We build household appliances to order for a large consumer brand. The brand reopens the price every year, so a design that needs costly parts or slow assembly will not keep the contract. The new product is a round, laser-guided robot that vacuums and mops hard floors and low carpet in flats. It sells in the middle of the market, and cost comes directly after function.

Its owners are out while it works. It must find its way in the dark, pass under sofas, turn between chair legs, cross door sills and sweep along skirting boards. It must feel furniture before pushing it. Owners empty dust and refill water themselves, and clear hair from the brushes with no tool beyond a screwdriver. Water must stay away from the electronics, and must not run out while the robot stands.

Our trade is plastic moulding and final assembly. We have no two-component moulding, and the line works by hand with electric screwdrivers.

The brand's existing dock has two sprung pads, 74 mm between centres and 53.5 mm behind the robot's nose. It supplies 20 V at 0.6 A.

| Need | Target or limit |
|---|---|
| Volume | 500,000 a year |
| Height | at most 110 mm |
| Width swept by the body when turning | at most 360 mm |
| Mass, dry | at most 4 kg |
| Suction | 5,000 Pa |
| Rated power | 45 W |
| Run time at full suction | at least 45 min |
| Charging | at most 8 h |
| Usable dust room | at least 400 ml |
| Water | at least 240 ml |
| Travel speed | at least 0.25 m/s |
| Door sill | 15 mm |
| Sweep past the robot's side | at least 5 mm |
| Frontal push that registers as a knock | at most 8 N |
| Safety | IEC 60335-2-2; laser class 1 |

The designer's answer:

**What the flat asks of the robot**

Three cases set the size of things. Full suction for 45 minutes at 45 W takes 34 Wh. The 15 mm sill sets wheel torque and everything under the nose. The 110 mm sofa gap has to hold wheels, box, electronics and a laser that looks over the top.

I plan for 3.5 kg, which is 34 N on the floor.

**A circle, 325 mm across**

A flat front would carry the brush closer to corners. But a body 325 mm wide with square front corners sweeps 2 × 162.5 × √2 = 460 mm when it turns about its centre, and the limit is 360 mm. A circle sweeps 2 × (162.5 + 6) = 337 mm, because the wheels' axle lies 6 mm behind its centre. A side brush then reaches the corners.

The panel lies at 80 mm and the laser turret rises to 98 mm. A camera could lie flush with the panel, but it fails in the dark.

**Wheels beside a wide roller**

The roller is 38 mm in diameter and sits between the wheels, where the floor is followed best. Its well reaches 96.6 mm to each side. A motor in line with the axle would start at x = 121.5 mm and run 37.8 mm inward to 83.7 mm, which is 13 mm inside that well.

So each wheel hangs on a trailing arm, and the motor lies on the arm's pivot, 55 mm ahead of the axle. There it clears the well, and its leads only twist as the arm moves. Three spur stages fill the 55 mm: 46/12 × 51/12 × 42/12 = 57:1.

The arm drops 30°, so the axle falls 55 × sin 30° = 27.5 mm. A tension spring pulls with about 17 N on a 30 mm lever, which gives 17 × 30/55 = 9 N at the tyre. That is less than the wheel's share of the weight, so the arm rests on its upper stop and the ride height stays fixed.

**Torque at the sill**

A wheel of 33 mm radius against a 15 mm step has a lever of √(33² − 18²) = 27.7 mm. With half the robot on it, it needs 17 N × 0.0277 m = 0.47 N m. The motor gives about 12 mN m at 1 A. Times 57, at two-thirds efficiency, that is 0.45 N m, which is just too little. So the controller limits each wheel motor to 1.3 A, for 0.45 × 1.3 = 0.59 N m. The tyre's cleats must bite the edge.

On the flat, 10 N of drag takes 0.17 N m per wheel against 0.3 N m rated.

Nothing may catch before the wheels arrive. The bumper's lower edge is at 17 mm. Behind it a 30° ramp lifts the nose, and the caster fork and the roller's cover have skids of their own.

**Roller, side brush and air**

The roller needs 0.04 N m at 1,200 rpm, or 5 W. A 6 W motor drives it through 6.9:1. A fixed roller would lose the floor at every joint between tiles, so roller, motor and hood ride on a deck hinged 60 mm ahead. It floats 1.4 mm down and 6 mm up. A folded silicone throat joins it to the box.

The side brush turns at 130 rpm on the wheels' two step gears, which saves two gear moulds. Its bristles reach 88 + 82 = 170 mm from the centre line, 7.5 mm past the side.

For 5,000 Pa the blower's 46 mm impeller runs at 35,000 rpm. Tip speed is 84 m/s, and 1.2 × 84² = 8,500 Pa, of which a small blower delivers about 60 %. I buy it complete with its driver. It stands beside the box and blows out through the left flank.

**One box for dust and water**

A box lifted out from above needs an opening lid in the top. A drawer at the rear needs neither that lid nor its hinge, and leaves the space over the box for the pump. One box holds both dust and water, so the owner makes one trip to the sink. The latch moves down 3 mm, and the box slides out.

The bay has its own walls and roof, which keep spills from the box away from the board. Pump and hoses lie outside them, so their joints must stay tight. A joint can still leak, so a rim 2.5 mm high on the bay's roof leads the water to a spout behind the right wheel. Below the spout, beside the tank's coupling, a 6 mm hole in the chassis lets it out onto the mop, and so to the floor. A second hole lies ahead of the blower, and two more beside the nozzles open into the roller's well. The box's detector lies on the roof inside the rim, and the mop's detector next to the first hole, so the glue that holds them also covers their boards and soldered joints. This is to be tested with a hose pulled off and the mop in place; both detectors must stay dry. The tank's check valve opens at 3 kPa, or 300 mm of water. That is three times the robot's height, so the tank cannot drain by itself.

**Four cells**

Three 3,200 mAh cells hold 34.6 Wh, which is 46 minutes at 45 W with nothing left for ageing. Four hold 46 Wh. Two by two they make a pack 69 × 38 × 38 mm, which fits between the roller and the caster. Charging at 0.5 A takes 3.2/0.5 = 6.4 h plus the taper.

**Seeing and feeling**

The laser head turns at 330 rpm on one 6805 bearing, driven by a belt. At 0.3 m/s the robot moves 55 mm per scan. Power crosses by two coils and data by light, so there are no slip rings to wear. Three posts carry the cap over the head, and each hides 11°.

The bumper slides back 4 mm on two pins and can yaw, so a knock at one side still trips a switch. Two steel leaves return it, with 0.7 N each at home and 1.9 N each at full stroke.

**How it is made**

At 500,000 a year nearly every shape is injection moulded. Upright walls get 0.6° of draft, floor and deck are 3 mm thick and skirts 2.5 mm.

- Chassis, upper shell, bottom cover and bay roof are PC-ABS V0, because they enclose battery and board.
- Wheel arms and gear cases are PA6-GF30, which keeps the shafts at their distances.
- Gears alternate between acetal and PA6, which run quietly on each other.
- The box is polycarbonate, and its tray is welded on by ultrasound all round the tank.

Without two-component moulding, soft parts are separate. Tyres are stretched over their hubs, roller blades are glued into grooves, and the lid's seal is pressed onto a rim. Foams, felts and cloth are die-cut, and the wheel axles and caster stem are headed.

Motors, blower, pump, pack, sensors, switches and bearings are bought.

**Leads and hoses**

The board lies flat in the front half, under the key, with sockets along its edges. Leads run under the deck and down beside the wheel housings. The roller motor's pair hangs in a loop, because the deck moves. Hoses of 2 × 4 mm rise from the tank's coupling, cross above the bay's roof and drop to two nozzles over the mop.

**Assembly and cleaning**

The chassis takes sensors, caster, wheel arms, side brush drive and blower. The brush deck, battery and bottom cover follow from below. Bay roof, laser unit and board go in from above, then the box from behind. The shell closes on twelve screws, the panel snaps on, and bumper, side brush and mop come last.

The owner removes box, mop, roller and caster by hand, and the side brush with one screw. The battery lies behind eight screws.

**Check against the brief**

Two changes named in this text are missing from the model that follows: the deeper dust chamber and the turned turret posts. Both hold up its release.

- Volume: not shown yet. The shapes come from moulds, dies and headers, but the cavities and hand stations for 500,000 a year have to be worked out.
- Height: met, 98 mm, or 107 mm with the deeper chamber.
- Swept width: met, 337 mm.
- Mass: about 3.5 kg by estimate, against 4 kg; the pieces' masses have to be added up, with the deeper chamber.
- Suction: 5,000 Pa by the blower's rating; to be tested through filter and ducts, with the total held at 45 W.
- Rated power: to be tested. The blower takes 30 W and leaves 15 W for the rest, but the supply is laid out for 4 A, or 58 W. So the controller measures the pack's current and holds the total at 45 W. The 13 W to be saved are more than the roller draws at its rated load, so the blower slows as well; what this costs on carpet is to be tested. The drives' draw at full suction has to be added up first; if it tops 45 W, the robot needs a more efficient blower.
- Run time: to be tested with the power. At 45 W it is 61 min; at 58 W a new pack gives 48 min, and an aged one falls short.
- Charging: 6.4 h plus taper; to be tested.
- Dust: missed. The chamber holds about 400 ml, but filter and mesh take 46 ml and the space behind them is lost. About 340 ml remains. The chamber, now 30 mm deep, must gain 9 mm, for 340 × 39/30 = 442 ml; shell and turret rise with it. Latch, bumper, board, laser unit, leads and hoses have to be laid out anew for that height.
- Water: met. 188 cm² × 7.1 mm in the tray and 47 cm² × 30 mm beside the dust make 274 ml, or about 270 ml less the fittings, against 240 ml.
- Speed: met, 87 rpm × π × 66 mm = 0.30 m/s, against 0.25 m/s.
- Sill: to be tested. At 1.3 A a wheel gives 0.59 N m against the 0.47 N m it needs; the gears are to be tested at this torque too.
- Side sweep: met, 7.5 mm.
- Knock: the leaves take 3.8 N at full stroke; to be tested with the switches.
- Dock: met, contacts 74 mm apart and 53.5 mm behind the nose.
- Safety: to be tested; the ranging head is bought as class 1.
- Cost: not costed; parts, moulds and hand assembly, with 90 screws, have to be priced before release.

Two more weak spots stay open. One turret post stands dead ahead, so the laser is blind there until the robot turns. The posts must turn by 60°, and the cap's screws and their bosses with them. The roller has no speed sensor, so a jam shows only in the pack's current. Whether that tells a jam from carpet has to be worked out; if not, the roller motor needs a Hall encoder like the wheels'.

design.py (build123d, millimetres) builds the pieces and their assembly, and ends with product, the parts list, where each made piece names the folder of its shop programs. Its other words: bodies: what moves as one, the first standing still; joins: how the copies of a body hold; joints: a tree, each at 0 in the pose drawn; stops: copies that meet at the end of a range; couples: gears, screws, belts and cables; followers: pushed along until they touch; rolls: how it runs on the floor; springs: their two ends; cables: drawn only; order: each copy with the way it comes from, and how far; show: about six seconds of the product at work; along: threaded on before the wire is fixed; bends: pressed aside as the other moves; limbs: a latch, tab or flap that bends as part of its piece; yearly: how many are made in a year; spec: the ratings, loads, sizes and flows of such a product; drives: what moves each axis. Part 1 of 4:

FILE: design.py
"""Round laser-guided robot vacuum and mop. It drives toward +y; its right side is +x."""

import functools
import math

from build123d import *


# Skin
BODY_R = 162.5
HEIGHT = 98
PANEL_R, PANEL_TOP = 142, 80
RIM_END, RIM_CORNER = -8.5, 5  # where the rear rim stops behind the bumper, and the round of its inner corners
RIM_TOP, RIM_EDGE = 79, 75.6  # height of the sloping rim at the panel and at the outside
FRONT_R = 154.8  # the body behind the bumper
FRONT_TOP, FRONT_EDGE = 76, 73.5
BAND_Z = 55.3  # lower edge of the white band over the box
FLANGE_R, FLANGE_Y = 149, -2.5  # inner edge of the bumper's flange, and its centre
END_WEDGE = [(150.5, 75.9), (161, 70.5), (161, 75.9)]  # at its two ends the flange thickens toward the wall
TURRET = (0, 43)
CAP_R, CAP_RING_R, CAP_BORE_R = 35, 36.7, 33
SLOT_Z, SLOT_ANGLE = (80.4, 89), 54.5  # the turret's three slots: heights, half angle
CAP_POSTS = (90, 210, 330)
KEY_Y, KEY_W, KEY_L = 110.5, 18, 34.5
BOX_HALF, BOX_SEAM, BOX_BOTTOM = 124, 21, 12.5
LATCH_W, LATCH_Z, SCOOP = 50.4, 33, (44, 15)

# Moulding
DRAFT = 0.6
WALL, SKIRT, COVER, CASING, THIN = 3, 2.5, 3, 2.2, 1.8  # floor and deck, side walls, covers, wheel housings, box
PILOT, CLEAR, BOSS = 2.05, 2.9, 5.6  # for thread-forming screws 2.6
SMALL_PILOT, SMALL_CLEAR, SMALL_BOSS = 1.75, 2.4, 4.6  # for thread-forming screws 2.2
PRESS, GLUE = 0.05, 0.15  # on a diameter: interference, which a knurl or a shoulder backs up, and the gap for glue

# Chassis and shell
UNDER = 10  # floor clearance
FLOOR = UNDER + WALL
SEAM = 40  # chassis meets upper shell
NOSE_Y = 152.5  # flat for the bumper springs
DECK_TOP = PANEL_TOP - COVER - 0.2
DECK_UNDER = DECK_TOP - WALL
TURRET_SEAT, TURRET_WELL_R, CAP_SCREW_R = 73, 45.5, 41.5
TOWER_TOP, RIB_FOOT = 60, 62
WELL_HALF, WELL_REAR, WELL_FRONT, WELL_TOP = 96.6, -31, 29, 51  # room of the brush deck
PACK_HALF, PACK_Y, PACK_SIDE, PACK_TOP, PACK_SOCKET_H = 34.5, 66, 38, 50, 7
BAY_LEFT, BAY_RIGHT = (-35.2, -99.5), (96.2, -68.3)  # inner corners of the box's outline
BOX_FRONT = -34.7
BAY_SIDE_GAP, BAY_END_GAP, BAY_WALL = 0.5, 1.1, 2.8
BAY_FLOOR = BOX_BOTTOM - 0.1
ROOF_TOP = BAND_Z + COVER
ROOF_RIM, ROOF_SPOUT = (2.4, 3.8, 2.5), (114.6, -63.5)  # the rim round leaked water: its two faces from the roof's edge, and its height; the spout's left edge and its end
COVER_UNDER, COVER_R = UNDER - COVER, 134
STRIP_R, STRIP_ANGLE, RAMP_FOOT, RAMP = 135, 44, 142.8, 30  # the strip under the nose: inner radius, direction of its end; radius and degrees at which it rises


def both(*places):
    """Each place on the right, then its mirror image on the left."""
    return [(side * x, y) for x, y in places for side in (1, -1)]


def polar(radius, angle, centre=(0, 0)):
    return centre[0] + radius * math.cos(math.radians(angle)), centre[1] + radius * math.sin(math.radians(angle))


TOWERS = both((146, 0), (142, -50), (73.5, 126), (22, 138))  # shell screws from below
TOP_SCREWS, TOP_SCREW_Z = both((80, -108), (22, -132)), 70  # shell screws under the panel
PANEL_HOOKS = [((x, y), 0 if x > 0 else 180) for x, y in both((122, -58), (114, 74))] + [((x, y), 90 if y > 0 else 270) for x, y in both((33, 134.5), (48, -128))]
PANEL_CATCH, BARB = 66.5, 0.7
ROOF_SCREWS = [(-40, -26), (85, -26), (100.8, -63.1), (128.6, -72)]
COVER_SCREWS = both((25, 37.5), (88, 40), (82, 66.5), (54, 104))
STRIP_SCREWS = both(*[polar(139.3, a) for a in (76, 67, 58)])
COVER_PEG, COVER_PEG_D = (0, 38), 6  # locates the bottom cover, and takes the chassis's sprue
CONTACTS = both((37, 109))
DROP_SENSORS = [(polar(146, 90), FLOOR + 4.2, 0), (polar(143.5, 36), FLOOR, -54), (polar(143.5, 144), FLOOR, 54)]  # place, height of the seat, turn
SENSOR_EAR, SENSOR_EAR_Z = (12, -2.5), 4.3  # from the seat
EYES = [(NOSE_Y, 90), (FRONT_R, 8)]  # dock receiver and wall sensor: radius, direction
EYE_Z = 31
SPEAKER, SPEAKER_D = (-79, 95), 36
PACK_PLUG, PACK_PLUG_Z, PACK_PLUG_PITCH, BLADE_PITCH = (-14, 78), 56, 19, 4  # the terminal on which the pack is pushed: minus on the left, thermistor, plus
CABLE_FORK = (73.5, -15)
BOX_MAGNET, MOP_MAGNET = (38, -88), (113, -57)
NOZZLES, NOZZLE_SEAT = both((52, -29.6)), 43
FLOOR_DRAINS, WELL_DRAINS, DRAIN_D = [(122, -59.5), (-60, -39)], both((60, -25)), 6  # for leaked water: beside the coupling and ahead of the blower; beside the nozzles
MOP_LUGS, LUG_L, LUG_FOOT, LUG_T = both((126, -57), (28, -128)), 10, 2.5, 1.3  # the mop slides onto these from the rear
LUG_LOW, RUNNER_LIP = COVER_UNDER, COVER_UNDER + LUG_T + 0.2
MOP_CLIP_X, MOP_CLIP_T, MOP_CATCH_Y = 141, 3.2, -14  # its two release clips
VALVE_X, VALVE_Z = 117, 29
PUMP, TEE, HOSE_Z = (3.5, -92), (0, -50), ROOF_TOP + 11
BLOWER, BLOWER_R, BLOWER_Z = (-68, -64.5), 29, 41
BLOWER_EARS, BLOWER_EAR_Z = [polar(33.5, a, BLOWER) for a in (45, 135, 315)], 50
OUTLET_Z, OUTLET_W, OUTLET_H = 31, 36, 12  # the box's air outlet
THROAT_Z, THROAT_W, THROAT_H = 34, 54, 24  # window to the box's inlet
INLET_GASKET = (THROAT_W, THROAT_H, 4, 2)  # width, height and corner of the opening, and the band inside the lip, which the throat's flange holds
OUTLET_GASKET, GASKET_NECK = (OUTLET_W, OUTLET_H, 2, 0), (0.8, 1.7)  # this one has a neck, so thick and long, that is pressed into its window
GASKET_GAP, GASKET_FREE, GASKET_FOOT, GASKET_BAND, LIP_T, BOX_OVERTRAVEL = 2.1, 3.5, 0.6, 4, 0.5, 0.4  # the gaskets' lips press the box against its latch with about 3 N

# Bumper
BUMPER_BOTTOM, BUMPER_WALL, BUMPER_TRAVEL = 17, 3, 4  # a threshold of 15 passes under it
TONGUE_X, TONGUE_W, TONGUE_END, TONGUE_PIN_Y = 48, 14, 140, 143.5
LEAF_X, LEAF_Z, LEAF_T, LEAF_TIP = 15, 26, 0.2, 44.3
LEAF_HEEL, LEAF_W, LEAF_CORNER = 4.5, 12, 1.5
LEAF_KNEE, LEAF_BEND, LEAF_BEND_R, LEAF_FREE = 5.5, 1.5, 2, 5.5  # from the screw; degrees as fitted; radius; degrees more when free
GLIDES, GLIDE_Z = both((151, 14)), 74.9  # the bumper's ends slide on these
FINGER, FINGER_T, BUMP_ANGLE = (104, 105.6), 1.6, 45  # tip of the finger that works a switch, and the switch's slant, so that it feels a knock at the side too
STOP_X, STOP_Z, STOP_W, STOP_T, STOP_GAP = 111, 69, 10, 1.8, 0.4  # a rib over each finger meets the shell at a slanting knock; its gap when the bumper is home
SWITCH_T, SWITCH_PITCH, SWITCH_PILOT = 5.8, 6.5, 1.6  # subminiature microswitch 13 x 6
SWITCH_TRIP, SWITCH_LEGS, SWITCH_LEG_Y = 5.3, (-5.08, 0, 5.08), -4.4  # a D2F-L has tripped for certain when its lever is this near to its holes

# Gear trains: module, teeth of the pinion, teeth of the wheel
STAGES = [(0.5, 12, 46), (0.6, 12, 51), (0.8, 12, 42)]  # wheels and side brush, 57:1
ROLLER_STAGES = [(0.6, 14, 48), (0.8, 16, 32)]  # 6.9:1
SHIFT, BACKLASH = 0.3, 0.15  # in modules
CASE_FLOOR, CASE_TOP, LID_TOP, CASE_WALL = 2, 11, 13, 1.6  # gear cases, from the motor's face
PIN_D, PIN_L, PIN_FOOT = 2, 12, 1  # the step gears' pins lie captive in blind holes of case and lid
GEAR_FOOT, GEAR_FACE, GEAR_LONG, GEAR_RECESS = 2.3, 3.6, 8.4, 1.6
GATE_ROOM = 0.3  # a gear's gated face stands back by so much, so that the vestige runs clear of the case


def stations(stages):
    """Distance of each shaft from the motor's."""
    return [sum(m * (a + b) / 2 for m, a, b in stages[:k]) for k in range(len(stages) + 1)]


_, FIRST, SECOND, ARM = stations(STAGES)
_, ROLLER_MID, ROLLER_SPAN = stations(ROLLER_STAGES)
TRAIN_HULL = [(0, 13), (SECOND, 18.6), (ARM, 20.3)]  # station, radius of the case
ROLLER_HULL = [(0, 13), (ROLLER_MID, 17.4), (ROLLER_SPAN, 16)]
TRAIN_SCREWS = [(20, 13.9), (20, -13.9), (ARM + 21, 0)]
ROLLER_SCREWS = [(24, 20.2), (24, -20.2), (2, 15)]  # the first two reach the deck
MOTOR_385 = dict(d=27.7, length=37.8, boss=(10, 2), shaft=(2.3, 12), screws=(8, 2.5))
MOTOR_500 = dict(d=32, length=19.5, boss=(6.2, 1.7), shaft=(2, 9), screws=(8.5, 2))
MOTOR_300 = dict(d=24.4, length=12.3, boss=(6, 1.2), shaft=(2, 8), screws=(8.5, 2))

# Wheel modules
WHEEL_R, RIM_R, WHEEL_W, TREADS, RIM_RIBS = 33, 28.5, 16, 20, 5
AXLE_Y, ARM_X, ARM_DROP = -6, 121.5, 30
AXLE_END_D = 3.7  # at the gear, so that the knurl passes the bushes
PIVOT_Y = AXLE_Y + ARM
HORN, HORN_LEAN, HORN_W, PEG_D = 33, 22.5, 8, 4.5
SLEEVE_D, SLEEVE_END, TRUNNION_D = 31.4, 22.5, 10
HOUSING_IN, HOUSING_OUT = 102, 136.8  # inner faces of the wheel housing
HOUSING_TOP, HOOD_TOP = 58, 70.2
LEAD_GUIDES, GUIDE_TOP = (HOUSING_IN, HOUSING_IN + 7.5), DECK_UNDER - 0.6
HOUSING_SCREWS, HOUSING_FLOAT = [(110, -47.5), (130, -47.5), (108, 72.8)], 0.5  # the housing's rear end is free by so much each way along y
SPRING_X, SPRING_POST_Y, SPRING_Z = 128.5, -22, 62.5
WHEEL_SPRING = dict(wire=0.9, outer=7, active_coils=54.25, free_length=61)  # wound tight, with 4 N of initial tension; the quarter turn crosses its hooks
PEG_FLAT, PEG_LIP, PEG_LIP_W, PEG_END = 2, 3.4, 2.4, 2.5  # a spring peg's flat and lip, from its axis; the lip's width; the peg's end, past the hook
LIFT_SWITCH = (117.4, 35.8)

# Caster
CASTER, CASTER_R, TRAIL, CASTER_WHEEL_R, CASTER_TOP = (0, 120), 18, 6, 9, 26
CASTER_SOCKET, SKID_Z = CASTER_TOP + 11, 3  # top of the stem's bore; the fork's cheeks reach down to this height

# Brush deck
ROLLER_R, ROLLER_HALF, CORE_R, CORE_HALF = 19, 77, 9.5, 73
HOOD_R, DECK_BOTTOM, DECK_PLATE_X = 22.5, 5, -81
HINGE_X, HINGE_Y, DECK_DROP, DECK_LIFT, ROLLER_LEAN = 50, 60, 1.3, 5.7, 18
SPOUT_Z, SPOUT_W, SPOUT_H, PLENUM_HALF = 29.5, 48, 16.5, 29  # window in the deck's flat rear wall
HOOD_WALL, EAR_T = 2.1, 6.5
DECK_LUGS = both((25, HOOD_R), (38, -HOOD_R))
COVER_T, SKID_FOOT, SKID_END, SKID = 2.2, 17, 28.2, 25  # the roller's cover, whose front rises at so many degrees and lifts the deck over a threshold
CHEVRON, BLADE_T, GROOVE_R = 4, 1.6, 8.2
DECK_PILOT, DRIVE_SQUARE, DRIVE_END, ROLLER_TILT = 17, 7, 14, 10.5  # gear case's pilot; the square that drives the roller, and its reach; degrees by which the roller swings out

# Side brush
BRUSH, BRUSH_HEADING, BRUSH_CASE_Z, BRUSH_R = (88, 92), -28, 33, 82  # the bristles reach 7.5 past the side
BRUSH_EARS = [(38, 23), (38, -23), (6, 19)]
BRUSH_HUB_R, BRUSH_HUB_Z, BRUSH_SHOULDER = 12, COVER_UNDER + 0.4, 14.2  # the hub lies in a recess, above the covers' underside
TUFT_ROOT, TUFT_Z, TUFT_SLOPE, TUFT_D, TUFT_TURNS = 6, 12, 24, 2.2, (90, 210, 330)

# Laser unit
LASER_Z, LASER_MOTOR, BELT_Z = 58, (52, 48), 64.8
LASER_POSTS = both((30, 14), (29, 73))
BELT_D, PULLEY_R, ROTOR_R = 1.5, 5, 26  # radii at the cord's middle
BEARING_Z, ROTOR_TOP = 61, 71
ROTOR_COVER_R, ROTOR_COVER_TOP = 30.5, 94.8
ROTOR_POSTS = [polar(22, a) for a in (10, 170, 270)]

# Box
BOX_TOP, BOX_LID_TOP, TANK_X, TANK_FLOOR = 52.8, 54.7, 60, BOX_BOTTOM + 1.4
LATCH_TRAVEL, LATCH_SPRING_Y, BOX_OUT = 3, -155.3, 135
LATCH_SPRING = dict(wire=0.5, outer=4.5, active_coils=14, free_length=24)
FILL, VENT = (96, -96), (113, -80)
FILTER_X, FILTER_W, FILTER_T, FILTER_H, FILTER_FACE = -54, 80, 20, 26, BAY_LEFT[1] - 3.7
PLEATS, SCREEN_T = 9, 2  # 250 cm2 of paper behind a mesh
FILTER_GASKET = (FILTER_W - 6.2, FILTER_H - 6.2, 1, 3.1, 2)
TOOL, TOOL_L, TOOL_W, TOOL_T, TOOL_PEG = (5, -118), 62, 14, 3, (11, -1.5)
KNUCKLE_R, KNUCKLE_W, LID_ARM_T, LID_PIN_L = 2.3, 12, 3.4, 20
LID_X, LID_Z, LID_HINGES = 75, BOX_LID_TOP - KNUCKLE_R, (-52, -118)  # the lid's axis lies along y in the tank's roof
LID_INSET, LID_RIM, LID_RIM_H = 0.6, (4.7, 6.2), 3  # from the box's outline: the lid's edge, and the rim that carries its seal
LID_OPEN = round(2 * math.degrees(math.atan2(LID_X - TANK_X - THIN + LID_INSET, KNUCKLE_R)), 1)  # then its two arms lie on stops on the tank's roof
LID_STOP_X = 2 * LID_X - TANK_X - THIN + LID_INSET  # the stops end under the open lid's edge
CLIP_Y, CLIP_W, CLIP_T, CLIP_CATCH, CLIP_BEND = -72, 14, 1.2, 39, 6  # the lid's clip
CLIP_WALL = BAY_LEFT[0] + 6  # it hangs in a recess that takes a fingertip
CLIP_X = CLIP_WALL - 1.4
DIRECTOR = 0.4  # height of the ridge that melts in the tank's weld

# Main board
BOARD_Z, BOARD_T = 58, 1.6
BOARD_TOP = BOARD_Z + BOARD_T
BOARD_HALF = [(42, 81), (42, 65), (94, 65), (94, 77), (110.5, 93.5), (94, 110), (83, 110), (62, 131)]
BOARD_OUTLINE = BOARD_HALF + [(-x, y) for x, y in BOARD_HALF[::-1]]
BOARD_SCREWS, SHIELD_SCREWS = both((68, 72)), both((13, KEY_Y))
KEY_SWITCHES = [(0, KEY_Y + 12), (0, KEY_Y - 12)]
KEY_PIVOT_Z, KEY_GAP, KEY_ROCK = DECK_TOP - 1.1, 0.3, 2.4  # height of its trunnions, gap over the switches, degrees
KEY_FLOOR, KEY_SINK = KEY_PIVOT_Z - 3.4, 0.7  # a foam pad on this floor holds the key level and up; pressed at both ends, it sinks and closes both switches
SHIELD_HALF, SHIELD_PLAN, SHIELD_TOP, SHIELD_WELL_R = 58, (81.4, 130.6), 67.6, 18
RADIO, RADIO_PLUG = (45.5, 94), (51.5, 101.1)  # the mapping module, and its antenna's socket
PITCHES = {"battery": 3.96, "blower": 2.5}  # a JST VH of 10 A that lies on its side, and an XH of 3 A
SOCKETS = {  # x, y and pins; the others are JST PH, 2 A
    "battery": (-57.2, 73, 3),
    "charge": (-64, 111, 2),
    "right wheel": (83, 68.5, 8),
    "left wheel": (-83, 68.5, 8),
    "right corner": (84, 85, 4),
    "left corner": (-84, 85, 4),
    "wall": (86, 78.5, 4),
    "blower": (-86, 77.5, 4),
    "rear": (70, 78.5, 6),
    "roller": (-64, 78.5, 2),
    "laser": (53, 69, 7),
    "side brush": (72, 104.5, 2),
    "speaker": (-78, 98, 2),
    "nose": (-67, 104.5, 6),
}

CUT, KEEP = Mode.SUBTRACT, Mode.INTERSECT
ON_BASE = (Align.CENTER, Align.CENTER, Align.MIN)
ALONG_X = Plane.YZ  # sketch in y and z, depth along x
ALONG_Y = Plane.XZ  # sketch in x and z, depth along -y
FAR = 200


# Sketches


def polygon(points, radius=0):
    with BuildSketch() as sketch:
        Polygon(*points, align=None)
        if radius:
            fillet(sketch.vertices(), radius)
    return sketch.sketch


def rect(x0, x1, y0, y1, radius=0):
    (x0, x1), (y0, y1) = sorted((x0, x1)), sorted((y0, y1))
    return polygon([(x0, y0), (x1, y0), (x1, y1), (x0, y1)], radius)


def window(centre, width, height, radius=0):
    return rect(centre[0] - width / 2, centre[0] + width / 2, centre[1] - height / 2, centre[1] + height / 2, radius)


def disc(radius, centre=(0, 0)):
    with BuildSketch() as sketch, Locations(centre):
        Circle(radius)
    return sketch.sketch


def slot(start, end, width):
    (x0, y0), (x1, y1) = start, end
    with BuildSketch() as sketch, Locations(((x0 + x1) / 2, (y0 + y1) / 2)):
        SlotCenterToCenter(math.dist(start, end), width, rotation=math.degrees(math.atan2(y1 - y0, x1 - x0)))
    return sketch.sketch


def hull(circles, inset=0):
    """A belt drawn round circles (x, radius) that lie in a row along x."""
    with BuildSketch() as sketch:
        for (x0, r0), (x1, r1) in zip(circles, circles[1:]):
            r0, r1 = r0 - inset, r1 - inset
            sine = (r0 - r1) / (x1 - x0)
            cosine = math.sqrt(1 - sine**2)
            a, b = (x0 + r0 * sine, r0 * cosine), (x1 + r1 * sine, r1 * cosine)
            with BuildLine():
                Line(a, b)
                ThreePointArc(b, (x1 + r1, 0), (b[0], -b[1]))
                Line((b[0], -b[1]), (a[0], -a[1]))
                ThreePointArc((a[0], -a[1]), (x0 - r0, 0), a)
            make_face()
    return sketch.sketch


def teeth(module, count, pinion):
    """Involute teeth, 20 degrees. A pinion has a tooth toward +x, a wheel a gap toward -x, so that a row of them meshes."""
    shift, pressure = SHIFT if pinion else -SHIFT, math.radians(20)
    pitch = module * count / 2
    base, tip, root = pitch * math.cos(pressure), pitch + module * (1 + shift), pitch - module * (1.25 - shift)
    half = (math.pi / 2 + 2 * shift * math.tan(pressure) - BACKLASH / 2) / count + math.tan(pressure) - pressure
    low = max(base, root)
    flank = [(r, math.degrees(half - math.tan(a := math.acos(min(base / r, 1))) + a)) for r in (low, (low + tip) / 2, tip)]
    step = 360 / count
    edges = []
    for middle in (k * step + (0 if pinion else 180 + step / 2) for k in range(count)):
        rise, fall = [polar(r, middle - a) for r, a in flank], [polar(r, middle + a) for r, a in flank[::-1]]
        gap = polar(root, middle + flank[0][1] + (low > root)), polar(root, middle + step - flank[0][1] - (low > root))
        edges += [Edge.make_three_point_arc(*rise), Edge.make_line(rise[-1], fall[0]), Edge.make_three_point_arc(*fall), Edge.make_line(*gap)]
        if low > root:
            edges += [Edge.make_line(fall[-1], gap[0]), Edge.make_line(gap[1], polar(low, middle + step - flank[0][1]))]
    return Face(Wire(edges))


# Features, which act on the piece that is being built


def prism(sketch, root, tip, draft=DRAFT, plane=Plane.XY):
    """The sketch at the height root, drawn to the height tip, toward which it narrows by the draft."""
    solids = []
    for face in sketch.faces():
        solid = Solid.extrude(face.moved(Pos(0, 0, root)), (0, 0, tip - root))
        if draft:
            sides = [f for f in solid.faces() if abs(f.normal_at().Z) < 0.01]
            solid = solid.draft(sides, Plane((0, 0, root), z_dir=(0, 0, math.copysign(1, tip - root))), draft)
        solids.append(solid.moved(plane.location))
    return solids


def pad(sketch, root, tip, draft=DRAFT, plane=Plane.XY, mode=Mode.ADD):
    add(prism(sketch, root, tip, draft, plane), mode=mode)


def pocket(sketch, mouth, floor, draft=DRAFT, plane=Plane.XY):
    pad(sketch, mouth, floor, draft, plane, CUT)


def boss(places, root, tip, d, draft=DRAFT, plane=Plane.XY, mode=Mode.ADD):
    """Round bosses, d across at their tips."""
    wide = d / 2 + abs(tip - root) * math.tan(math.radians(draft))
    with Locations(*[plane.location * Location((x, y, root), (0 if tip > root else 180, 0, 0)) for x, y in places]):
        if draft:
            Cone(wide, d / 2, abs(tip - root), align=ON_BASE, mode=mode)
        else:
            Cylinder(d / 2, abs(tip - root), align=ON_BASE, mode=mode)


def hole(places, mouth, floor, d, draft=0, plane=Plane.XY):
    boss(places, mouth, floor, d, draft, plane, CUT)


def lead_in(places, mouth, way, d, size=0.4, plane=Plane.XY):
    """A chamfer at the mouth of a hole that runs up (way 1) or down (-1)."""
    hole(places, mouth, mouth + way * size, d, 45, plane)


def bush_seat(at, mouth, floor, d):
    """Grips the bush over its last 3 mm; the rest is relieved, and leads it in. A gear or hub keeps the bush on its shoulder."""
    way = math.copysign(1, floor - mouth)
    hole([at], mouth, floor, d - PRESS)
    hole([at], mouth, floor - 3.2 * way, d + 0.55, 1)
    lead_in([at], floor - 3.2 * way, way, d - PRESS, 0.3)


def pilot(places, mouth, floor, d, mode=CUT):
    """Drafted holes for thread-forming screws, d across at their mouths."""
    boss(places, mouth, floor, d - 2 * abs(floor - mouth) * math.tan(math.radians(DRAFT)), mode=mode)


def pillar_holes(places, root, top):
    """What is missing in a screw pillar: the pilot hole, its lead-in, and a core from below."""
    depth = min(9, top - root)
    pilot(places, top, top - depth, PILOT, Mode.ADD)
    boss(places, top, top - 0.4, PILOT - 0.05, 45)
    boss(places, root - WALL, top - depth, 3)


def turned(points, rounds=(), angle=360, mode=Mode.ADD):
    """Revolves the outline (radius, height) about z. rounds: (number of a corner, radius)."""
    with BuildSketch() as profile:
        Polygon(*points, align=None)
        for corner, radius in rounds:
            fillet(profile.vertices().sort_by_distance((*points[corner], 0))[0], radius)
    revolve(Plane.XZ * profile.sketch, Axis.Z, angle, mode=mode)


def hook(at, facing, root, catch, width=8, thick=1.4):
    """A snap arm from the height root, whose barb looks in the direction facing and catches at the height catch, on a ramp that lets go."""
    way, lean = math.copysign(1, catch - root), abs(catch - root) * math.tan(math.radians(DRAFT))
    crest, tip = catch + way * BARB, catch + way * 3.2
    side = polygon([(0, root), (lean, catch), (lean + BARB, crest), (lean + BARB, crest + way * 0.4), (lean - 0.3, tip), (lean + 0.1 - thick, tip), (-thick - lean, root)])
    with BuildPart(mode=Mode.PRIVATE) as arm:
        pad(side, -width, width, 0, ALONG_Y)
        pad(window((0, 0), 10, width), root, tip, mode=KEEP)
    with Locations(Location((*at, 0), facing)):
        add(arm.part)


# Where the gear trains lie: x runs from the motor to the output, z from the motor's face into the case


def arm_frame(side):
    return Plane((side * ARM_X, PIVOT_Y, WHEEL_R), x_dir=(0, -1, 0), z_dir=(side, 0, 0)).location


BRUSH_FRAME = Plane((*polar(-ARM, BRUSH_HEADING, BRUSH), BRUSH_CASE_Z), x_dir=(*polar(1, BRUSH_HEADING), 0), z_dir=(0, 0, -1)).location
ROLLER_FRAME = Plane((DECK_PLATE_X, *polar(ROLLER_SPAN, 90 - ROLLER_LEAN, (0, ROLLER_R))), x_dir=(0, *polar(-1, 90 - ROLLER_LEAN)), z_dir=(-1, 0, 0)).location


def point(frame, x, y, z):
    return tuple(round(v, 3) for v in (frame * Pos(x, y, z)).position)


BRUSH_PILLARS = [point(BRUSH_FRAME, x, y, 0)[:2] for x, y in BRUSH_EARS]
DECK_SCREWS = [point(ROLLER_FRAME, x, y, 0)[1:] for x, y in ROLLER_SCREWS[:2]]
LIFT_SCREWS, LIFT_PEGS = (both((LIFT_SWITCH[0] + way * SWITCH_PITCH / 2, LIFT_SWITCH[1])) for way in (-1, 1))
SENSOR_PLACES = [Location((*at, seat), turn) for at, seat, turn in DROP_SENSORS]
BUMP_PLACES = [Location((*at, BOARD_TOP), -math.copysign(BUMP_ANGLE, at[0])) * Pos(-3.5, -SWITCH_TRIP - BUMPER_TRAVEL * math.cos(math.radians(BUMP_ANGLE))) for at in both(FINGER)]  # at the bumper's stop the lever is home
PLUG_SCREWS = [(PACK_PLUG[0] + way * PACK_PLUG_PITCH / 2, PACK_PLUG[1]) for way in (1, -1)]
CAP_SCREWS = [polar(CAP_SCREW_R, a + 180) for a in CAP_POSTS]


# Chassis and covers


def body_plan(inset=0):
    """Plan of the body at the seam: the front half stands back for the bumper."""
    with BuildSketch() as plan:
        Circle(BODY_R - inset)
        add(rect(-FAR, FAR, RIM_END - inset, FAR), mode=CUT)
        Circle(FRONT_R - inset)
        add(rect(-FAR, FAR, NOSE_Y - inset, FAR), mode=CUT)
    return plan.sketch


def bay_plan(side=0.0, end=0.0, radius=None):
    """Plan of the box, grown at its sides and its front, and ended by the body's round."""
    half, (left_x, left_y), (right_x, right_y) = BOX_HALF + side, BAY_LEFT, BAY_RIGHT
    corners = [(-half, -FAR), (half, -FAR), (half, right_y + end), (right_x + side, right_y + end), (right_x + side, BOX_FRONT + end), (left_x - side, BOX_FRONT + end), (left_x - side, left_y + end), (-half, left_y + end)]
    with BuildSketch() as plan:
        add(polygon(corners))
        if radius:
            Circle(radius, mode=KEEP)
    return plan.sketch


def housing_plan(side, grow=0.0):
    """Plan of the wheel's room; its front corner follows the body's round."""
    corners = [(HOUSING_IN - grow, AXLE_Y - WHEEL_R - 2 - grow), (HOUSING_OUT + grow, AXLE_Y - WHEEL_R - 2 - grow), (HOUSING_OUT + grow, PIVOT_Y + 11.5 + 0.4 * grow), (HOUSING_OUT - 5.8 + 0.4 * grow, PIVOT_Y + 17.3 + grow), (HOUSING_IN - grow, PIVOT_Y + 17.3 + grow)]
    return polygon([(side * x, y) for x, y in corners], 1 + grow)


def pivot_seats(side, mode=CUT):
    """Half-round seats for the arm's sleeve and trunnion."""
    boss([(PIVOT_Y, WHEEL_R)], side * (HOUSING_IN - 2.5), side * (HOUSING_IN + 1), SLEEVE_D + 0.3, 0, ALONG_X, mode)
    boss([(PIVOT_Y, WHEEL_R)], side * (HOUSING_OUT - 1), side * (HOUSING_OUT + 2.6), TRUNNION_D + 0.3, 0, ALONG_X, mode)


def under_rooms():
    """The rooms that open downward, as (plan, top): brush deck, battery, caster, side brush, the deck's arms, bumper tongues"""
    rooms = [(rect(-WELL_HALF, WELL_HALF, WELL_REAR, WELL_FRONT, 2), WELL_TOP), (window((0, PACK_Y), 2 * PACK_HALF + 2, PACK_SIDE + 2, 2), PACK_TOP), (disc(CASTER_R + 1.3, CASTER), CASTER_TOP + 1), (disc(BRUSH_HUB_R + 2, BRUSH), BRUSH_SHOULDER + 0.8)]
    for side in (1, -1):
        rooms.append((rect(side * (HINGE_X - 2.3), side * (HINGE_X + 2.3), WELL_FRONT - 3, HINGE_Y + 6.5, 1), 29))
        rooms.append((window((side * HINGE_X, HINGE_Y), 13, 4.9, 0.5), ROLLER_R + 2.3))
        rooms.append((rect(side * (TONGUE_X - TONGUE_W / 2 - 0.6), side * (TONGUE_X + TONGUE_W / 2 + 0.6), TONGUE_END - BUMPER_TRAVEL - 0.09, NOSE_Y + 3, 0.5), BUMPER_BOTTOM + 2.9))
    return rooms


@functools.cache
def chassis_skin():
    with BuildPart() as skin:
        pad(body_plan(), SEAM, UNDER)
    return skin.part


def under_ramp(lift):
    """All that lies under the nose's ramp, raised by lift"""
    foot = COVER_UNDER + lift
    with BuildPart() as room:
        turned([(RAMP_FOOT, 0), (BODY_R, 0), (BODY_R, foot + (BODY_R - RAMP_FOOT) * math.tan(math.radians(RAMP))), (RAMP_FOOT, foot)], angle=180)
    return room.part


def nose_sector(angle):
    return polygon([(0, 0), polar(300, angle), polar(300, 180 - angle)])


@functools.cache
def chin():
    """What the ramp takes off the chassis's lower edge."""
    return under_ramp(COVER) & prism(nose_sector(STRIP_ANGLE - 0.2), UNDER, SEAM)[0]


def lug_window(at):
    """The steel that forms a lug's foot comes through the floor here."""
    x, y = at
    return rect(x + math.copysign(2, x), x + math.copysign(2.2 + LUG_FOOT, x), y - LUG_L / 2 - 0.3, y + LUG_L / 2 + 0.3)


def bay_windows():
    """Dust in, air out and water out, as (sketch in x and z, y of the wall's face)"""
    return [
        (window((0, THROAT_Z), THROAT_W, THROAT_H, 4), BOX_FRONT + BAY_END_GAP),
        (offset(window((BLOWER[0], OUTLET_Z), *OUTLET_GASKET[:3]), GASKET_NECK[0] - 0.15, mode=Mode.PRIVATE), BAY_LEFT[1] + BAY_END_GAP),
        (disc(2.55, (VALVE_X, VALVE_Z)), BAY_RIGHT[1] + BAY_END_GAP),
    ]


GASKET_PLACES = [Location((x, face + GASKET_GAP - (z - BOX_SEAM) * math.tan(math.radians(DRAFT)), z), (90 + DRAFT, 0, 0)) for x, face, z in ((0, BOX_FRONT, THROAT_Z), (BLOWER[0], BAY_LEFT[1], OUTLET_Z))]


def gasket_seats(reach):
    """Recesses round the two air windows; their floors lean as the box's faces do"""
    seats = []
    for (width, height, radius, band), place in zip((INLET_GASKET, OUTLET_GASKET), GASKET_PLACES):
        (x, y, z), grow = place.position, band + GASKET_BAND + 0.3
        seat = prism(window((x, z), width + 2 * grow, height + 2 * grow, radius + grow), -y - 1, reach - y, 0, ALONG_Y)[0]
        seats.append(seat.split(Plane(place)))
    return seats


def eye_notches():
    """The infrared modules drop into these"""
    return [Rot(0, 0, direction - 90) * prism(window((0, radius - 1), 14.3, 5), EYE_Z, SEAM, -DRAFT)[0] for radius, direction in EYES]


def wheel_well_plan(side):
    """The wall on which a wheel housing stands; the brush well and the skirt close its gaps"""
    rear = AXLE_Y - WHEEL_R - 2
    with BuildSketch() as plan:
        add(housing_plan(side, CASING))
        add(rect(side * (WELL_HALF + 1.5), side * (HOUSING_IN + 3), rear - CASING, rear))
        add(housing_plan(side), mode=CUT)
        add(rect(0, side * (HOUSING_IN + 2), rear, WELL_FRONT + 1.8), mode=CUT)
        add(rect(side * (HOUSING_OUT - 7), side * FAR, PIVOT_Y + 7, FAR), mode=CUT)
    return plan.sketch


def rib(start, end, root, top, thick=1.6):
    (x0, y0), (x1, y1) = start, end
    with Locations(Location(((x0 + x1) / 2, (y0 + y1) / 2, 0), math.degrees(math.atan2(y1 - y0, x1 - x0)))):
        pad(window((0, 0), math.dist(start, end), thick), root, top)


def make_chassis():
    housing_screws, low_bosses = both(*HOUSING_SCREWS), COVER_SCREWS + STRIP_SCREWS
    posts = [(housing_screws, FLOOR, WHEEL_R), (BRUSH_PILLARS, FLOOR, BRUSH_CASE_Z - LID_TOP), (BLOWER_EARS, FLOOR, BLOWER_EAR_Z), (BOARD_SCREWS, FLOOR, BOARD_Z), (SHIELD_SCREWS, CASTER_TOP + 1 + WALL, BOARD_Z), (ROOF_SCREWS[2:], FLOOR, BAND_Z)]
    with BuildPart() as chassis:
        add(chassis_skin())
        pocket(body_plan(SKIRT), SEAM, FLOOR)
        with BuildPart():  # raised rooms, the walls of the box's bay, the wheel wells and ribs
            for plan, top in under_rooms():
                pad(offset(plan, WALL, mode=Mode.PRIVATE), FLOOR, top + WALL)
            pad(bay_plan(BAY_SIDE_GAP + BAY_WALL, BAY_END_GAP + BAY_WALL, BODY_R), FLOOR, BAND_Z)
            add(under_ramp(COVER + WALL) & prism(nose_sector(STRIP_ANGLE - 1.3), FLOOR, SEAM)[0])
            for side in (1, -1):
                pad(wheel_well_plan(side), FLOOR, WHEEL_R)
            for x, y in TOWERS:
                rib((x, y), (1.1 * x, 1.1 * y), FLOOR, EYE_Z, 2)
            for (x, y), (near_x, near_y) in zip(BOARD_SCREWS, housing_screws[-2:]):
                rib((x, y), (x, WELL_FRONT + 1), FLOOR, FLOOR + 4.5)
                rib((x, y), (near_x, near_y), FLOOR, FLOOR + 4.5)
            for screw, tower in zip(COVER_SCREWS[-2:], TOWERS[4:6]):
                rib(screw, tower, FLOOR, FLOOR + 4)
            with BuildPart(mode=KEEP):
                pad(body_plan(1), FLOOR, SEAM, 0)
                pad(disc(BODY_R - 3), SEAM, BAND_Z, 0)
        pad(bay_plan(BAY_SIDE_GAP, BAY_END_GAP), BAY_FLOOR, BAND_Z, -DRAFT, mode=CUT)
        with BuildPart(mode=CUT):
            for plan, top in under_rooms():
                pad(plan, UNDER, top)
            pad(rect(-WELL_HALF - WALL - 1, -36, -16, WELL_FRONT + WALL + 1), WELL_TOP - 4, WELL_TOP + WALL, -DRAFT)  # the roller's motor stands out here
            with BuildSketch() as lip:
                add(rect(-BOX_HALF - BAY_SIDE_GAP, BOX_HALF + BAY_SIDE_GAP, -FAR, -100))
                Circle(BODY_R - 4, mode=CUT)
            pad(lip.sketch, UNDER, BAY_FLOOR, 0)
        with BuildPart():  # towers, pillars, bosses and seats
            boss(TOWERS, FLOOR, TOWER_TOP + 2, 8.4)
            for places, root, top in posts:
                boss(places, root, top, BOSS)
            for tip in (BAND_Z, WELL_TOP - 3.5):
                boss(ROOF_SCREWS[:2], WELL_TOP + 1, tip, BOSS)
            boss(PLUG_SCREWS, PACK_TOP + 1, PACK_PLUG_Z, SMALL_BOSS)
            pad(window(CABLE_FORK, 11.4, 1.8), WELL_TOP + 1, GUIDE_TOP)
            for x, y in MOP_LUGS:
                way = math.copysign(1, x)
                pad(rect(x, x + 2 * way, y - LUG_L / 2, y + LUG_L / 2), UNDER, LUG_LOW, 0)
                pad(rect(x + way, x + (2 + LUG_FOOT) * way, y - LUG_L / 2 + 0.1, y + LUG_L / 2 - 0.1), LUG_LOW + LUG_T, LUG_LOW, 0)
            for x, y in both((MOP_CLIP_X + MOP_CLIP_T + 1.2, MOP_CATCH_Y - 2.5), (MOP_CLIP_X - 2.4, MOP_CATCH_Y - 2.5)):
                pad(window((x, y), 2, 5), UNDER, LUG_LOW)  # a clip catches on the outer post, and is pressed as far as the inner
            boss([COVER_PEG], UNDER, COVER_UNDER, COVER_PEG_D, 2)
            boss(LASER_POSTS, WELL_TOP + 1, LASER_Z, BOSS)
            boss(low_bosses, FLOOR, UNDER + 7.5, BOSS)
            boss([CASTER], CASTER_TOP + 2, CASTER_SOCKET, 8)
            boss([CASTER], CASTER_TOP + 2, CASTER_TOP + 0.1, 8)
            boss(NOZZLES, WELL_TOP + 1, BAND_Z, 6.6)
            for at in NOZZLES:
                with BuildSketch() as tube:
                    add(disc(3.6, at))
                    add(rect(-FAR, FAR, -FAR, WELL_REAR - 1), mode=CUT)
                pad(tube.sketch, WELL_TOP + 1, UNDER)
            for x, y in ((-105, BAY_LEFT[1]), (BAY_RIGHT[0] - 8, BOX_FRONT)):
                pad(rect(x - 0.8, x + 0.8, y + BOX_OVERTRAVEL - 0.05, y + BAY_END_GAP + 1), BAY_FLOOR, BOX_SEAM - 1)  # stops for the box
            for side in (1, -1):
                pad(rect(side * (LEAF_X - 2.1), side * (LEAF_X + 2.1), NOSE_Y - 5.6, NOSE_Y - 1), FLOOR, LEAF_Z + 3)
                pad(window((side * LEAF_X, LEAF_Z), 9, 6), 1 - NOSE_Y, -NOSE_Y, 0, ALONG_Y)  # seat of a bumper spring
                pad(window((side * LEAF_X, LEAF_Z - LEAF_W / 2 - 0.7), 9, 1.2), 1 - NOSE_Y, -NOSE_Y - 0.8, 0, ALONG_Y)  # the ledge that keeps it level
                pad(window((BLOWER[0] + side * (OUTLET_W / 2 + 2.9), BLOWER[1] - 8), 1.4, 24), FLOOR, FLOOR + 3, 0)  # the suction duct stands between these
            for at, seat, turn in DROP_SENSORS:
                with Locations(Location((*at, 0), turn)):
                    pad(window((0, 0), 21.2, 9.2, 1), FLOOR, seat + 3)
                    boss([SENSOR_EAR], FLOOR, seat + SENSOR_EAR_Z, SMALL_BOSS)
            boss([SPEAKER], FLOOR, FLOOR + 3, SPEAKER_D + 3, 0)
        with BuildPart(mode=CUT):  # openings
            for sketch, face in bay_windows():
                pad(sketch, 0.5 - face, -face - BAY_WALL - 0.8, 0, ALONG_Y)
            add(gasket_seats(2))
            pad(window(CABLE_FORK, 6, 4), DECK_UNDER, DECK_UNDER - 4)
            for side in (1, -1):
                pad(rect(side * (HOUSING_IN + 0.5), side * (HOUSING_OUT - 0.1), AXLE_Y - WHEEL_R - 1.5, PIVOT_Y + 2, 1), FLOOR, UNDER, 0)
                pivot_seats(side, Mode.ADD)
            add(eye_notches())
            add(chin())
            for at, seat, turn in DROP_SENSORS:
                with Locations(Location((*at, 0), turn)):
                    pad(window((0, 0), 18.3, 6.3), seat + 3, seat, 0)
                    pad(window((0, 0), 15.4, 4.4), seat, UNDER, -DRAFT)
                    pilot([SENSOR_EAR], seat + SENSOR_EAR_Z, seat + SENSOR_EAR_Z - 6, SMALL_PILOT, Mode.ADD)
            for at in MOP_LUGS:
                pad(lug_window(at), FLOOR, UNDER, 0)
            pad(window(PACK_PLUG, 14, 7, 1), PACK_TOP + WALL, PACK_TOP, 0)
            boss([SPEAKER], FLOOR + 3, FLOOR, SPEAKER_D + 0.2, 0)
            boss([SPEAKER], FLOOR, FLOOR - 0.8, SPEAKER_D - 4, 0)
        hole([SPEAKER] + [polar(r, a + 3 * r, SPEAKER) for r, step in ((5.5, 60), (11, 30)) for a in range(0, 360, step)], FLOOR, UNDER, 3)
        hole([BRUSH], BRUSH_SHOULDER, BRUSH_CASE_Z - LID_TOP, 12)
        hole(CONTACTS, FLOOR, UNDER, 5)
        hole(FLOOR_DRAINS, FLOOR, UNDER, DRAIN_D)
        hole(WELL_DRAINS, WELL_TOP + WALL, WELL_TOP, DRAIN_D)
        with BuildPart(mode=CUT):  # holes
            boss(TOWERS, UNDER, TOWER_TOP - 2, 5.4)
            boss(TOWERS[4:], UNDER, UNDER + 4.5, 6.6)  # wider where they open in the chin
            boss(TOWERS, TOWER_TOP - 2, TOWER_TOP, CLEAR, 0)
            boss(TOWERS, TOWER_TOP + 2, TOWER_TOP, BOSS + 0.3, 10)  # cups that line up the shell
            for places, root, top in posts:
                pillar_holes(places, root, top)
            boss(ROOF_SCREWS[:2], BAND_Z, WELL_TOP - 3.5, PILOT, 0)
            boss(PLUG_SCREWS, PACK_PLUG_Z, PACK_TOP, SMALL_PILOT, 0)
            pilot(LASER_POSTS, LASER_Z, PACK_TOP, PILOT, Mode.ADD)
            pilot(low_bosses, UNDER, UNDER + 7.5, PILOT, Mode.ADD)
            boss([CASTER], CASTER_TOP, CASTER_SOCKET, 4.2, 0)
            boss([CASTER], CASTER_TOP, CASTER_TOP + 0.9, 4.2, 25)
            boss(NOZZLES, BAND_Z, NOZZLE_SEAT, 3.7, 1)  # the hose wedges in this taper
            boss(NOZZLES, UNDER, NOZZLE_SEAT, 2)
            boss(both((LEAF_X, LEAF_Z)), -NOSE_Y, 6 - NOSE_Y, SMALL_PILOT, 0, ALONG_Y)
    return chassis.part


def rim_profile(radius, top, edge, inner):
    """Section of the shell from the axis out: flat deck under the panel, sloping rim, drafted skirt."""
    wall, step = radius - (edge - SEAM) * math.tan(math.radians(DRAFT)), PANEL_R + 0.3
    if not inner:
        return [(0, SEAM), (radius, SEAM), (wall, edge), (step + 0.1, top), (step, DECK_TOP), (0, DECK_TOP)]
    crest = [(step + 3, top - WALL - 0.5), (step + 2, DECK_UNDER)] if top > DECK_TOP else [(step - 1, top - WALL), (step - 4, DECK_UNDER)]
    return [(0, SEAM), (radius - SKIRT, SEAM), (wall - SKIRT, edge - WALL + 0.4), *crest, (0, DECK_UNDER)]


def shell_body(inner):
    """The upper shell's skin, or the room inside it."""
    with BuildSketch() as plan:
        add(rect(-FAR, FAR, -FAR, RIM_END - SKIRT * inner))
        if not inner:
            Circle(PANEL_R - 0.5, mode=CUT)
            fillet(plan.vertices().sort_by_distance((0, 0, 0))[:2], RIM_CORNER)
    with BuildPart() as rear:
        turned(rim_profile(BODY_R, RIM_TOP, RIM_EDGE, inner), [(2, 1 if inner else 2.5)])
        pad(plan.sketch, SEAM, PANEL_TOP, mode=KEEP)
    with BuildPart() as body:
        turned(rim_profile(FRONT_R, FRONT_TOP, FRONT_EDGE, inner), [(2, 0.5 if inner else 1.5)])
        pad(rect(-FAR, FAR, NOSE_Y - SKIRT * inner, FAR), SEAM, PANEL_TOP, -DRAFT, mode=CUT)
        add(rear.part)
        hole([TURRET], PANEL_TOP, TURRET_SEAT - SKIRT * inner, 2 * (TURRET_WELL_R + 1.4 * inner), 15 if inner else 1)
        hole(TOP_SCREWS, PANEL_TOP, TOP_SCREW_Z - SKIRT * inner, 9.2 if inner else 5.6, 1)
    return body.part


def skirt_notches():
    """Openings that run up from the seam, as (plan, top): the box's, those of the bumper's fingers, and the exhaust grille."""
    notches = [(rect(-BOX_HALF - 0.9, BOX_HALF + 0.9, -FAR, -90), BAND_Z)]
    notches += [(window((x + math.copysign(FINGER_T / 2, x), y + 8), 8, 18), BOARD_TOP + SWITCH_T + 1) for x, y in both(FINGER)]
    return notches + [(window((-138, BLOWER[1] - BLOWER_R + 2.5 + 4.4 * k), 30, 2.6), BLOWER_Z + 18) for k in range(8)]

def make_upper_shell():
    cap_screws = [(TURRET[0] + x, TURRET[1] + y) for x, y in CAP_SCREWS]
    with BuildPart() as shell:
        add(shell_body(False))
        add(shell_body(True), mode=CUT)
        with BuildPart():  # a ring rib and gussets under the rear rim
            with BuildSketch() as ring:
                Circle(PANEL_R + 2)
                Circle(PANEL_R - 0.2, mode=CUT)
                add(rect(-FAR, FAR, RIM_END - 1, FAR), mode=CUT)
            pad(ring.sketch, DECK_UNDER + 1, RIB_FOOT)
            for angle in range(210, 331, 12):
                rib(polar(PANEL_R + 1, angle), polar(BODY_R - 1.5, angle), PANEL_TOP, RIB_FOOT, 1.8)
            turned(rim_profile(BODY_R - 1, RIM_TOP - 1, RIM_EDGE - 1, False), mode=KEEP)
        with BuildPart():  # screw bosses, the key's seats, the catches of the panel's hooks
            for x, y in TOWERS:
                boss([(x, y)], DECK_UNDER + (2 if y < RIM_END else 0.1), TOWER_TOP, BOSS)
            boss(cap_screws, TURRET_SEAT - 1, TURRET_SEAT - 5.5, SMALL_BOSS)
            for side in (1, -1):
                pad(window((side * 13, KEY_Y), 6, 6), DECK_UNDER + 1, DECK_UNDER - 1.7)
            pad(key_plan(2.6), DECK_UNDER + 1, KEY_FLOOR - 1.6)
            boss(GLIDES, FRONT_EDGE, GLIDE_Z, 3, 0)
            for at, facing in PANEL_HOOKS:
                with Locations(Location((*at, 0), facing)):
                    pad(rect(0.1, 1.7, -5, 5), DECK_UNDER + 0.5, PANEL_CATCH)
        with BuildPart(mode=CUT):
            for plan, top in skirt_notches():
                pad(plan, SEAM, top)
            boss([TURRET], TURRET_SEAT, TURRET_SEAT - SKIRT, 2 * CAP_BORE_R, 0)
            pilot(TOWERS, TOWER_TOP, TOWER_TOP + 13, PILOT, Mode.ADD)
            boss(TOWERS, TOWER_TOP, TOWER_TOP + 0.4, PILOT - 0.05, 45)
            boss(TOP_SCREWS, TOP_SCREW_Z, TOP_SCREW_Z - SKIRT, CLEAR, 0)
            boss(cap_screws, TURRET_SEAT, TURRET_SEAT - 5.5, SMALL_PILOT, 0)
            pad(window((0, KEY_Y), 28.6, 2.6), DECK_TOP, KEY_PIVOT_Z - 1.2 - KEY_SINK, 0)
            pad(key_plan(0.8), DECK_TOP, KEY_FLOOR)
            pad(key_window(), KEY_FLOOR, KEY_FLOOR - 1.6, 0)
            pad(rect(CAP_BORE_R - 5, LASER_MOTOR[0] + 9, TURRET[1] - 3, LASER_MOTOR[1] + 8, 3), DECK_TOP, TURRET_SEAT - SKIRT)  # the laser's belt is changed through here
            for at, facing in PANEL_HOOKS:
                with Locations(Location((*at, 0), facing)):
                    pad(rect(-2.6, 0.1, -4.3, 4.3), DECK_TOP, DECK_UNDER - 0.5)
    return shell.part


def key_plan(grow=0.0):
    reach = (KEY_L - KEY_W) / 2
    return slot((0, KEY_Y - reach), (0, KEY_Y + reach), KEY_W + 2 * grow)


def key_window():
    """For the key's stems and its light"""
    return slot(*KEY_SWITCHES, 4.6)


def make_top_panel():
    under = PANEL_TOP - COVER
    with BuildPart() as panel:
        turned([(0, under), (PANEL_R, under), (PANEL_R - 0.05, PANEL_TOP), (0, PANEL_TOP)], [(2, 1.2)])
        hole([TURRET], PANEL_TOP, under, 2 * (CAP_RING_R + 0.3), 1)
        pocket(key_plan(0.3), PANEL_TOP, under, 1)
        for at, facing in PANEL_HOOKS:
            hook(at, facing, under, PANEL_CATCH, thick=1.2)
        feet, taken = [polar(r, a) for r, step in ((138, 15), (100, 30)) for a in range(0, 360, step)], [KEY_SWITCHES[1], *dict(PANEL_HOOKS)]
        boss([foot for foot in feet if min(math.dist(foot, at) for at in taken) > 9], under, DECK_TOP, 3, 0)  # feet on the deck
    return panel.part


def cap_slot(post):
    """The wedge that opens opposite a post."""
    (low, high), near, far = SLOT_Z, 12, 4 * CAP_R
    spread, rise = math.tan(math.radians(SLOT_ANGLE)), math.tan(math.radians(1))
    with BuildPart() as wedge:
        pad(polygon([(near, -near * spread), (far, -far * spread), (far, far * spread), (near, near * spread)]), 0, HEIGHT, 0)
        pad(polygon([(0, low + 0.1 + CAP_R * rise), (FAR, low + 0.1 - (FAR - CAP_R) * rise), (FAR, high + (FAR - CAP_R) * rise), (0, high - CAP_R * rise)]), -2 * FAR, 2 * FAR, 0, ALONG_Y, KEEP)
        fillet([edge for edge in wedge.edges() if near + 1 < edge.center().X < far - 1], 2)
    return Rot(0, 0, post + 180) * wedge.part


def cap_room():
    with BuildPart() as room:
        turned([(0, TURRET_SEAT), (CAP_BORE_R, TURRET_SEAT), (CAP_BORE_R - 0.4, HEIGHT - 2), (0, HEIGHT - 2)], [(2, 1)])
    return room.part


def make_turret_cap():
    low = SLOT_Z[0]
    with BuildPart() as cap:
        turned([(0, HEIGHT), (CAP_R - 0.3, HEIGHT), (CAP_R, low), (CAP_RING_R - 0.1, low), (CAP_RING_R, TURRET_SEAT), (0, TURRET_SEAT)], [(1, 2.5), (3, 0.8)])
        add(cap_room(), mode=CUT)
        for post in CAP_POSTS:
            add(cap_slot(post), mode=CUT)
        for post in CAP_POSTS:
            with Locations(Rot(0, 0, post + 180)):
                pad(rect(CAP_BORE_R + 1, CAP_SCREW_R + 3.4, -3.5, 3.5, 1.5), TURRET_SEAT, TURRET_SEAT + 2, 0)  # screw ear
        hole(CAP_SCREWS, TURRET_SEAT, TURRET_SEAT + 2, SMALL_CLEAR)
    return cap.part


def make_key():
    top, foot = PANEL_TOP + 0.2, KEY_PIVOT_Z - 1.3
    with BuildPart() as key:
        for end in (top, foot):
            pad(key_plan(), KEY_PIVOT_Z, end, 1)
        fillet(key.edges().group_by(Axis.Z)[-1], 0.4)
        boss([(KEY_Y, KEY_PIVOT_Z)], -14, 14, 2.4, 0, ALONG_X)  # trunnions
        pocket(key_plan(-1.5), foot - 1, top - 1.6, 1)
        boss(KEY_SWITCHES, top - 1.6, BOARD_TOP + 5 + KEY_GAP, 2.4)  # stems
    return key.part


def make_key_pad():
    with BuildPart() as foam:
        pad(key_plan(0.5), 0, 3, 0)
        pocket(key_window(), 0, 3, 0)
    return foam.part


def bumper_profile(inset):
    slope = (RIM_TOP - RIM_EDGE) / (BODY_R - PANEL_R - 3)
    return [(PANEL_R, RIM_EDGE + slope * (BODY_R - PANEL_R) - 0.75 * inset), (BODY_R - inset, RIM_EDGE + slope * inset - 0.75 * inset)]


def tongue_slot(side):
    return slot((side * TONGUE_X, TONGUE_PIN_Y + 0.3), (side * TONGUE_X, TONGUE_PIN_Y + BUMPER_TRAVEL + 0.3), 3.8)


PANE_W, PANE_H, PANE_FLARE, PANE_CREST, PANE_GATE = 27, 14, 9, BODY_R - 0.9, 0.5


def pane_opening(direction):
    """Flared, so that its steel can leave along x or y"""
    return Rot(0, 0, direction - 90) * prism(window((0, EYE_Z + 4.5), PANE_W + GLUE, PANE_H + GLUE, 3 + GLUE / 2), 1 + BUMPER_WALL - BODY_R, -FAR, -PANE_FLARE, ALONG_Y)[0]


def make_bumper():
    inner = BODY_R - BUMPER_WALL
    with BuildPart() as bumper:
        turned([*bumper_profile(0), (BODY_R, BUMPER_BOTTOM + 1), (BODY_R - 1, BUMPER_BOTTOM), (inner, BUMPER_BOTTOM), *bumper_profile(BUMPER_WALL)[::-1]], [(1, 2.5), (5, 0.8)], 180)
        hole([(0, FLANGE_Y)], RIM_EDGE - 3, PANEL_TOP + 1, 2 * FLANGE_R)
        with BuildPart():
            for side in (1, -1):
                pad(polygon([(side * x, z) for x, z in END_WEDGE]), -55, 0, plane=ALONG_Y)
                # A tongue that rides on the strip's pin, and a finger for the switch, which springs aside if the lever is home before the stop
                pad(window((side * TONGUE_X, BUMPER_BOTTOM + 1.35), TONGUE_W, 2.3), -inner, -TONGUE_END, plane=ALONG_Y)
                pad(window((side * (FINGER[0] + FINGER_T / 2), BOARD_TOP + SWITCH_T / 2 + 0.2), FINGER_T + 0.35, 4.6), -122, -FINGER[1], plane=ALONG_Y)
            boss([(0, 0)], 0, HEIGHT, 2 * inner + 1, 0, mode=KEEP)
        with BuildPart():  # the stop ribs
            for place in both((STOP_X, STOP_Z)):
                pad(window(place, STOP_W, STOP_T), -122, -FINGER[1], plane=ALONG_Y)
            boss([(0, 0)], 0, HEIGHT, 2 * inner + 1, 0, mode=KEEP)
            hole([(0, BUMPER_TRAVEL)], 0, HEIGHT, 2 * (FRONT_R - (STOP_Z - SEAM) * math.tan(math.radians(DRAFT)) + STOP_GAP))
        for side in (1, -1):
            pocket(tongue_slot(side), BUMPER_BOTTOM, BUMPER_BOTTOM + 3, 0)
        for _, direction in EYES:
            add(pane_opening(direction), mode=CUT)
    return bumper.part


def make_sensor_pane():
    """Tinted window, flush with both faces of the bumper; z looks outward from the body's axis"""
    inner = BODY_R - BUMPER_WALL
    with BuildPart() as pane:
        pad(window((0, 0), PANE_W, PANE_H, 3), inner - 1, PANE_CREST, -PANE_FLARE)
        extrude(pane.faces().sort_by(Axis.Z)[-1], BODY_R - PANE_CREST)
        boss([(0, 0)], -10, 10, 2 * BODY_R, 0, ALONG_Y, KEEP)
        hole([(0, 0)], -10, 10, 2 * inner, plane=ALONG_Y)
        pocket(window((0, 0), PANE_W - 4, PANE_H - 3, 1.5), inner - 1, BODY_R - 2, 1)  # clears the module behind it
        pocket(window((0, pane.part.bounding_box().max.Y), 5, 2 * PANE_GATE), BODY_R, PANE_CREST, 0)  # flat for the gate, on the lower edge
    return pane.part


RAMP_TOP, BRUSH_OPENING = BUMPER_BOTTOM - 0.3, BRUSH_HUB_R + 9


def strip_body():
    """A plate under the chassis's chin, which ends behind the bumper's stroke."""
    crest, slope = BODY_R - BUMPER_TRAVEL - 0.1, math.tan(math.radians(RAMP))
    with BuildPart() as body:
        turned([(STRIP_R, UNDER), (STRIP_R + 0.5, COVER_UNDER), (RAMP_FOOT, COVER_UNDER), (crest, COVER_UNDER + (crest - RAMP_FOOT) * slope), (crest, RAMP_TOP), (RAMP_FOOT + 0.2 + (RAMP_TOP - UNDER) / slope, RAMP_TOP), (RAMP_FOOT + 0.2, UNDER)], angle=180)
        pad(nose_sector(STRIP_ANGLE), RAMP_TOP, COVER_UNDER, mode=KEEP)
    return body.part


def make_bumper_strip():
    """Closes the tongues' pockets from below; its ramp lifts the nose over a threshold"""
    with BuildPart() as strip:
        for x, _ in both((TONGUE_X, 0)):
            pad(window((x, TONGUE_PIN_Y), 5, 7, 1), UNDER, BUMPER_BOTTOM + 0.1)
        add(under_ramp(COVER / 2), mode=CUT)
        add(strip_body())
        boss(both((TONGUE_X, TONGUE_PIN_Y)), BUMPER_BOTTOM, BUMPER_BOTTOM + 2.6, 3, 0)
        pocket(window(DROP_SENSORS[0][0], 17, 5.4, 1), COVER_UNDER, RAMP_TOP)
        pocket(disc(CASTER_R + 2, CASTER), COVER_UNDER, RAMP_TOP)
        pocket(disc(BRUSH_OPENING, BRUSH), COVER_UNDER, RAMP_TOP)
        countersinks(STRIP_SCREWS)
    return strip.part


def countersinks(places):
    hole(places, COVER_UNDER, UNDER, CLEAR)
    lead_in(places, COVER_UNDER, 1, CLEAR, 1.15)


def make_bumper_spring():
    """A leaf whose tip presses on the bumper with 0.7 N"""
    length, slope = LEAF_TIP - LEAF_X, math.tan(math.radians(LEAF_BEND))
    rise = (length + 1 - LEAF_KNEE) * slope
    with BuildPart() as leaf:
        pad(polygon([(-LEAF_HEEL, 0), (LEAF_KNEE, 0), (length + 1, rise), (length + 1, rise + LEAF_T), (LEAF_KNEE, LEAF_T), (-LEAF_HEEL, LEAF_T)]), -LEAF_W, LEAF_W, 0, ALONG_Y)
        pad(rect(-LEAF_HEEL, length, -LEAF_W / 2, LEAF_W / 2, LEAF_CORNER), 0, 2, 0, mode=KEEP)
        hole([(0, 0)], 0, LEAF_T, SMALL_CLEAR)
    return leaf.part
